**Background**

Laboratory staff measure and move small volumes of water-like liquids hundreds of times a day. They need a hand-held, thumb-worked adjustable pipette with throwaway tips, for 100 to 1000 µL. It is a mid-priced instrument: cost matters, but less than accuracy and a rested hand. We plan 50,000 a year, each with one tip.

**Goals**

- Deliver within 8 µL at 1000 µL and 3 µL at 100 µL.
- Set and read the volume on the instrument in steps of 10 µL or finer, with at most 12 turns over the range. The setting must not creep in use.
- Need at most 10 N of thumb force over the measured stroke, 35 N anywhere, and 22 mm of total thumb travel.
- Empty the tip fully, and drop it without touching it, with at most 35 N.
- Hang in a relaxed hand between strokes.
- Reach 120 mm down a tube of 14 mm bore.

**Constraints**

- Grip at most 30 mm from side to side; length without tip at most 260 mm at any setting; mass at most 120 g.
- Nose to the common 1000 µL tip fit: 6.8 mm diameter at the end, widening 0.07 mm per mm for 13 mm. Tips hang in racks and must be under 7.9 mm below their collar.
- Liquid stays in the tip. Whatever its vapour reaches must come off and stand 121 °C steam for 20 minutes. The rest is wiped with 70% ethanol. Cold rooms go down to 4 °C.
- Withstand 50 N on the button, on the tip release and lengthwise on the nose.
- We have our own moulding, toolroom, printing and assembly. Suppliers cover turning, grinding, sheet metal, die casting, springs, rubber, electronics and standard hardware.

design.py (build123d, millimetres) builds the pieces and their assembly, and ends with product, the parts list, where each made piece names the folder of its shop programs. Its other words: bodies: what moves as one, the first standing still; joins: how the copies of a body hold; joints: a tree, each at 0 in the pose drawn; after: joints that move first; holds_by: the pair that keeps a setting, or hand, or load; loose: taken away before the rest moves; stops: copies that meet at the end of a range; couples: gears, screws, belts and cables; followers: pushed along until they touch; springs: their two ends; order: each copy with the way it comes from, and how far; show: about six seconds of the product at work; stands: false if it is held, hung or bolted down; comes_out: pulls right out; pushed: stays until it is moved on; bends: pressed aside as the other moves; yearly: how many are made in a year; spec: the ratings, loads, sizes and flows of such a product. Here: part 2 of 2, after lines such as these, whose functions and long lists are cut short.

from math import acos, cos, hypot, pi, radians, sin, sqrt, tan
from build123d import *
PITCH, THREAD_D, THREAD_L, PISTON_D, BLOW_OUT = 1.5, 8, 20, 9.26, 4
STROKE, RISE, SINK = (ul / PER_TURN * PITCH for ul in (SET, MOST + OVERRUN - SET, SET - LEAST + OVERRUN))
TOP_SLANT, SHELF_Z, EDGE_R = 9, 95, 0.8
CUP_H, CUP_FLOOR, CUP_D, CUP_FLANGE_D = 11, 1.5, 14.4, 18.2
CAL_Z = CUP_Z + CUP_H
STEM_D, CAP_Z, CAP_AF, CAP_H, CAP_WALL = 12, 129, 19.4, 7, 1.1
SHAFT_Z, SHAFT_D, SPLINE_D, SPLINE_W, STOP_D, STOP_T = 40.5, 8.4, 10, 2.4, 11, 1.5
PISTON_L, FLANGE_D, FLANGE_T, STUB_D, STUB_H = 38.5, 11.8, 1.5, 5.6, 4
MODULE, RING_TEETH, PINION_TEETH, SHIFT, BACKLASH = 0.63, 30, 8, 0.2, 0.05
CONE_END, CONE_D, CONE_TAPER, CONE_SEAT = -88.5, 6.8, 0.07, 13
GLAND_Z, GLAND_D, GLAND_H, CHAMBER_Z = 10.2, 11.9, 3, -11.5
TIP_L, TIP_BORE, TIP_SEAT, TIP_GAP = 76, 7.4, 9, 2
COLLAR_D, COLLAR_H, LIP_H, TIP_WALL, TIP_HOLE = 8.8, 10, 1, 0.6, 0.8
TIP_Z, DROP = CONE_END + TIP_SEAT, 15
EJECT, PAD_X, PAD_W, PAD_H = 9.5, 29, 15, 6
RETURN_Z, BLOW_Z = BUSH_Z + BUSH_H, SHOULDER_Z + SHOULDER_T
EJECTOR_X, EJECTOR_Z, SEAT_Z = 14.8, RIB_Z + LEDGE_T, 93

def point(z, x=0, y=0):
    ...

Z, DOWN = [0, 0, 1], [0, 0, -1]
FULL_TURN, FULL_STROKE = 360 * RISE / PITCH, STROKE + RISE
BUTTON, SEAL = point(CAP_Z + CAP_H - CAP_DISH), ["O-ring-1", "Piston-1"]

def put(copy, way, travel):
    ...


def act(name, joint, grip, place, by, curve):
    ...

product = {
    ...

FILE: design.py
    "couples": [
        {"follows": "units", "drive": "volume", "ratio": 1, "between": ["Units ring-1", "Shaft-1"]},
        {"follows": "hundreds", "drive": "first pinion", "ratio": -PINION_TEETH / RING_TEETH, "between": ["Hundreds ring-1", "Pinion-1"]},
        {"follows": "thousands", "drive": "second pinion", "ratio": -PINION_TEETH / RING_TEETH, "between": ["Thousands ring-1", "Pinion-2"]},
    ],
    "followers": [
        {"joint": "piston", "between": ["Piston-1", "Shaft-1"], "toward": 1},
        {"joint": "cup", "between": ["Stop cup-1", "Knob-1", "Calibration nut-1"], "toward": 1},
        {"joint": "first pinion", "between": ["Pinion-1", "Units ring-1"], "pushed": True},
        {"joint": "second pinion", "between": ["Pinion-2", "Hundreds ring-1"], "pushed": True},
        {"joint": "tip", "between": ["Tip-1", "Ejector sleeve-1"], "pushed": True},
    ],
    "bends": [["Click spring-1", "Units ring-1"]],
    "springs": [
        {"copy": "Return spring-1", "from": ["handle", point(RETURN_Z)], "to": ["piston", point(SHAFT_Z - FLANGE_T)]},
        {"copy": "Blow-out spring-1", "from": ["handle", point(BLOW_Z)], "to": ["cup", point(CAL_Z - CUP_FLOOR)]},
        {"copy": "Ejector spring-1", "from": ["handle", point(EJECTOR_Z, EJECTOR_X)], "to": ["ejector", point(SEAT_Z, EJECTOR_X)]},
    ],
    "order": [
        {"group": "counter", "steps": [
            {"put": ["Core frame-1"]}, put("Thousands ring-1", Z, 30), put("Hundreds ring-1", Z, 25), put("Units ring-1", Z, 20),
            put("Pinion-2", [1, 0, 0], 10), put("Pinion-1", [1, 0, 0], 10), put("Axle-1", Z, 30), put("Click spring-1", Z, 5)]},
        {"group": "spindle", "steps": [{"put": ["Shaft-1"]}, put("Adjusting nut-1", Z, 25)]},
        {"group": "braked nut", "steps": [{"put": ["Calibration nut-1"]}, put("Brake ring-1", Z, 5)]},
        # O-ring and piston go in with silicone grease, as do the spindle's thread and end and the click notches
        {"group": "cylinder", "steps": [
            {"put": ["Tip cone-1"]}, put("O-ring-1", Z, 12), put("Seal bush-1", Z, 10), put("Return spring-1", Z, 10), put("Piston-1", Z, 45)]},
        # A mandrel in the open bore props the spindle while the knob is screwed on
        {"put": ["Handle-1"]}, put("Window-1", [0, -1, 0], 6), put("@spindle", DOWN, 105),
        put("Blow-out spring-1", Z, 30), put("Stop cup-1", Z, 30), put("@braked nut", Z, 15), put("Knob-1", Z, 30), put("Screw-1", Z, 45),
        # Counter and spindle meet at one reading, counted in clicks from the spindle's end stop
        put("@counter", DOWN, 60), put("Frame screw-1", Z, 65), put("@cylinder", DOWN, 50), put("Button cap-1", Z, 8), put("Hook cover-1", Z, 10),
        put("Ejector spring-1", Z, 60), put("Ejector pusher-1", Z, 115), put("Ejector sleeve-1", DOWN, 105), put("Tip-1", DOWN, 12),
    ],
    "show": [
        {"move": {"volume": FULL_TURN}, "seconds": 1.8},
        {"move": {"plunger": FULL_STROKE}, "seconds": 0.5},
        {"move": {"plunger": 0}, "seconds": 0.7},
        {"move": {"plunger": FULL_STROKE + BLOW_OUT}, "seconds": 0.8},
        {"move": {"plunger": 0}, "seconds": 0.5},
        {"move": {"ejector": EJECT}, "seconds": 1.6, "steady": True},
        {"move": {"ejector": 0}, "seconds": 0.4},
    ],
    "spec": {
        "size": [68, 25, 292],
        "grams": 100,
        "mates": [["Tip cone-1", "tip cone 1000"], ["Tip-1", "tip 1000"]],
        "wetted": ["Tip-1", "Tip cone-1", "O-ring-1", "Piston-1"],  # liquid touches only the tip, and its vapour the others
        # Only tip, sleeve, cone, O-ring, bush, return spring and piston bear the autoclave; the rest is wiped
        "meets": ["water", "ethanol", "autoclave"],
        "range_c": [4, 121],
        "work": [
            {"drive": "plunger", "by": "finger", "out": "piston", "travel": FULL_STROKE + BLOW_OUT, "newtons": 1},
            {"drive": "volume", "by": "finger", "out": "piston", "travel": RISE + SINK, "newtons": 1},
        ],
        "loads": [{"joint": "plunger", "newtons": 50}, {"joint": "ejector", "newtons": 50}, {"on": "Tip cone-1", "newtons": 50, "way": Z, "at": point(CONE_END)}],
        "flows": [{"of": "air", "bar": 0.05, "in": point(CONE_END + 1), "out": point(CHAMBER_Z), "bore": 3}],
        "acts": [
            act("volume dial", "volume", "Button cap-1", point(CAP_Z + CAP_H / 2, CAP_AF / 2), [["Click spring-1", "Units ring-1"], ["Shaft-1", "Adjusting nut-1"], "Return spring-1", "grease"],
                [[0, 10], [0.5, 38], [2, 45], [9, 16], [16, -10], [17.5, -8], [18, 10], [20, 45], [34, -10], [36, 10], [FULL_TURN - 16, 44], [FULL_TURN, 9]]),
            act("tip on", "tip", "Tip-1", point(TIP_Z - COLLAR_H / 2, COLLAR_D / 2), [["Tip-1", "Tip cone-1"]], [[DROP, 0], [0.45, 0], [0, 30]]),
            act("plunger first stop", "plunger", "Button cap-1", BUTTON, ["Return spring-1", SEAL, "grease"], [[0, 5.4], [FULL_STROKE, 7.8]]),
            act("release to fill", "plunger", "Button cap-1", BUTTON, ["Return spring-1", SEAL, "grease"], [[FULL_STROKE, -5.6], [0, -3.3]]),
            act("plunger blow-out", "plunger", "Button cap-1", BUTTON, ["Return spring-1", "Blow-out spring-1", SEAL, "grease"],
                [[FULL_STROKE - 1, 7.7], [FULL_STROKE, 7.8], [FULL_STROKE + 0.1, 23], [FULL_STROKE + BLOW_OUT, 29]]),
            act("tip eject", "ejector", "Ejector pusher-1", point(SHELF_Z + EJECT + PAD_H - 1, 21), ["Ejector spring-1", ["Tip-1", "Tip cone-1"]],
                [[0, 4.6], [TIP_GAP, 5.3], [TIP_GAP + 0.1, 25], [TIP_GAP + 0.5, 5.5], [EJECT, 7.8]]),
        ],
    },
}
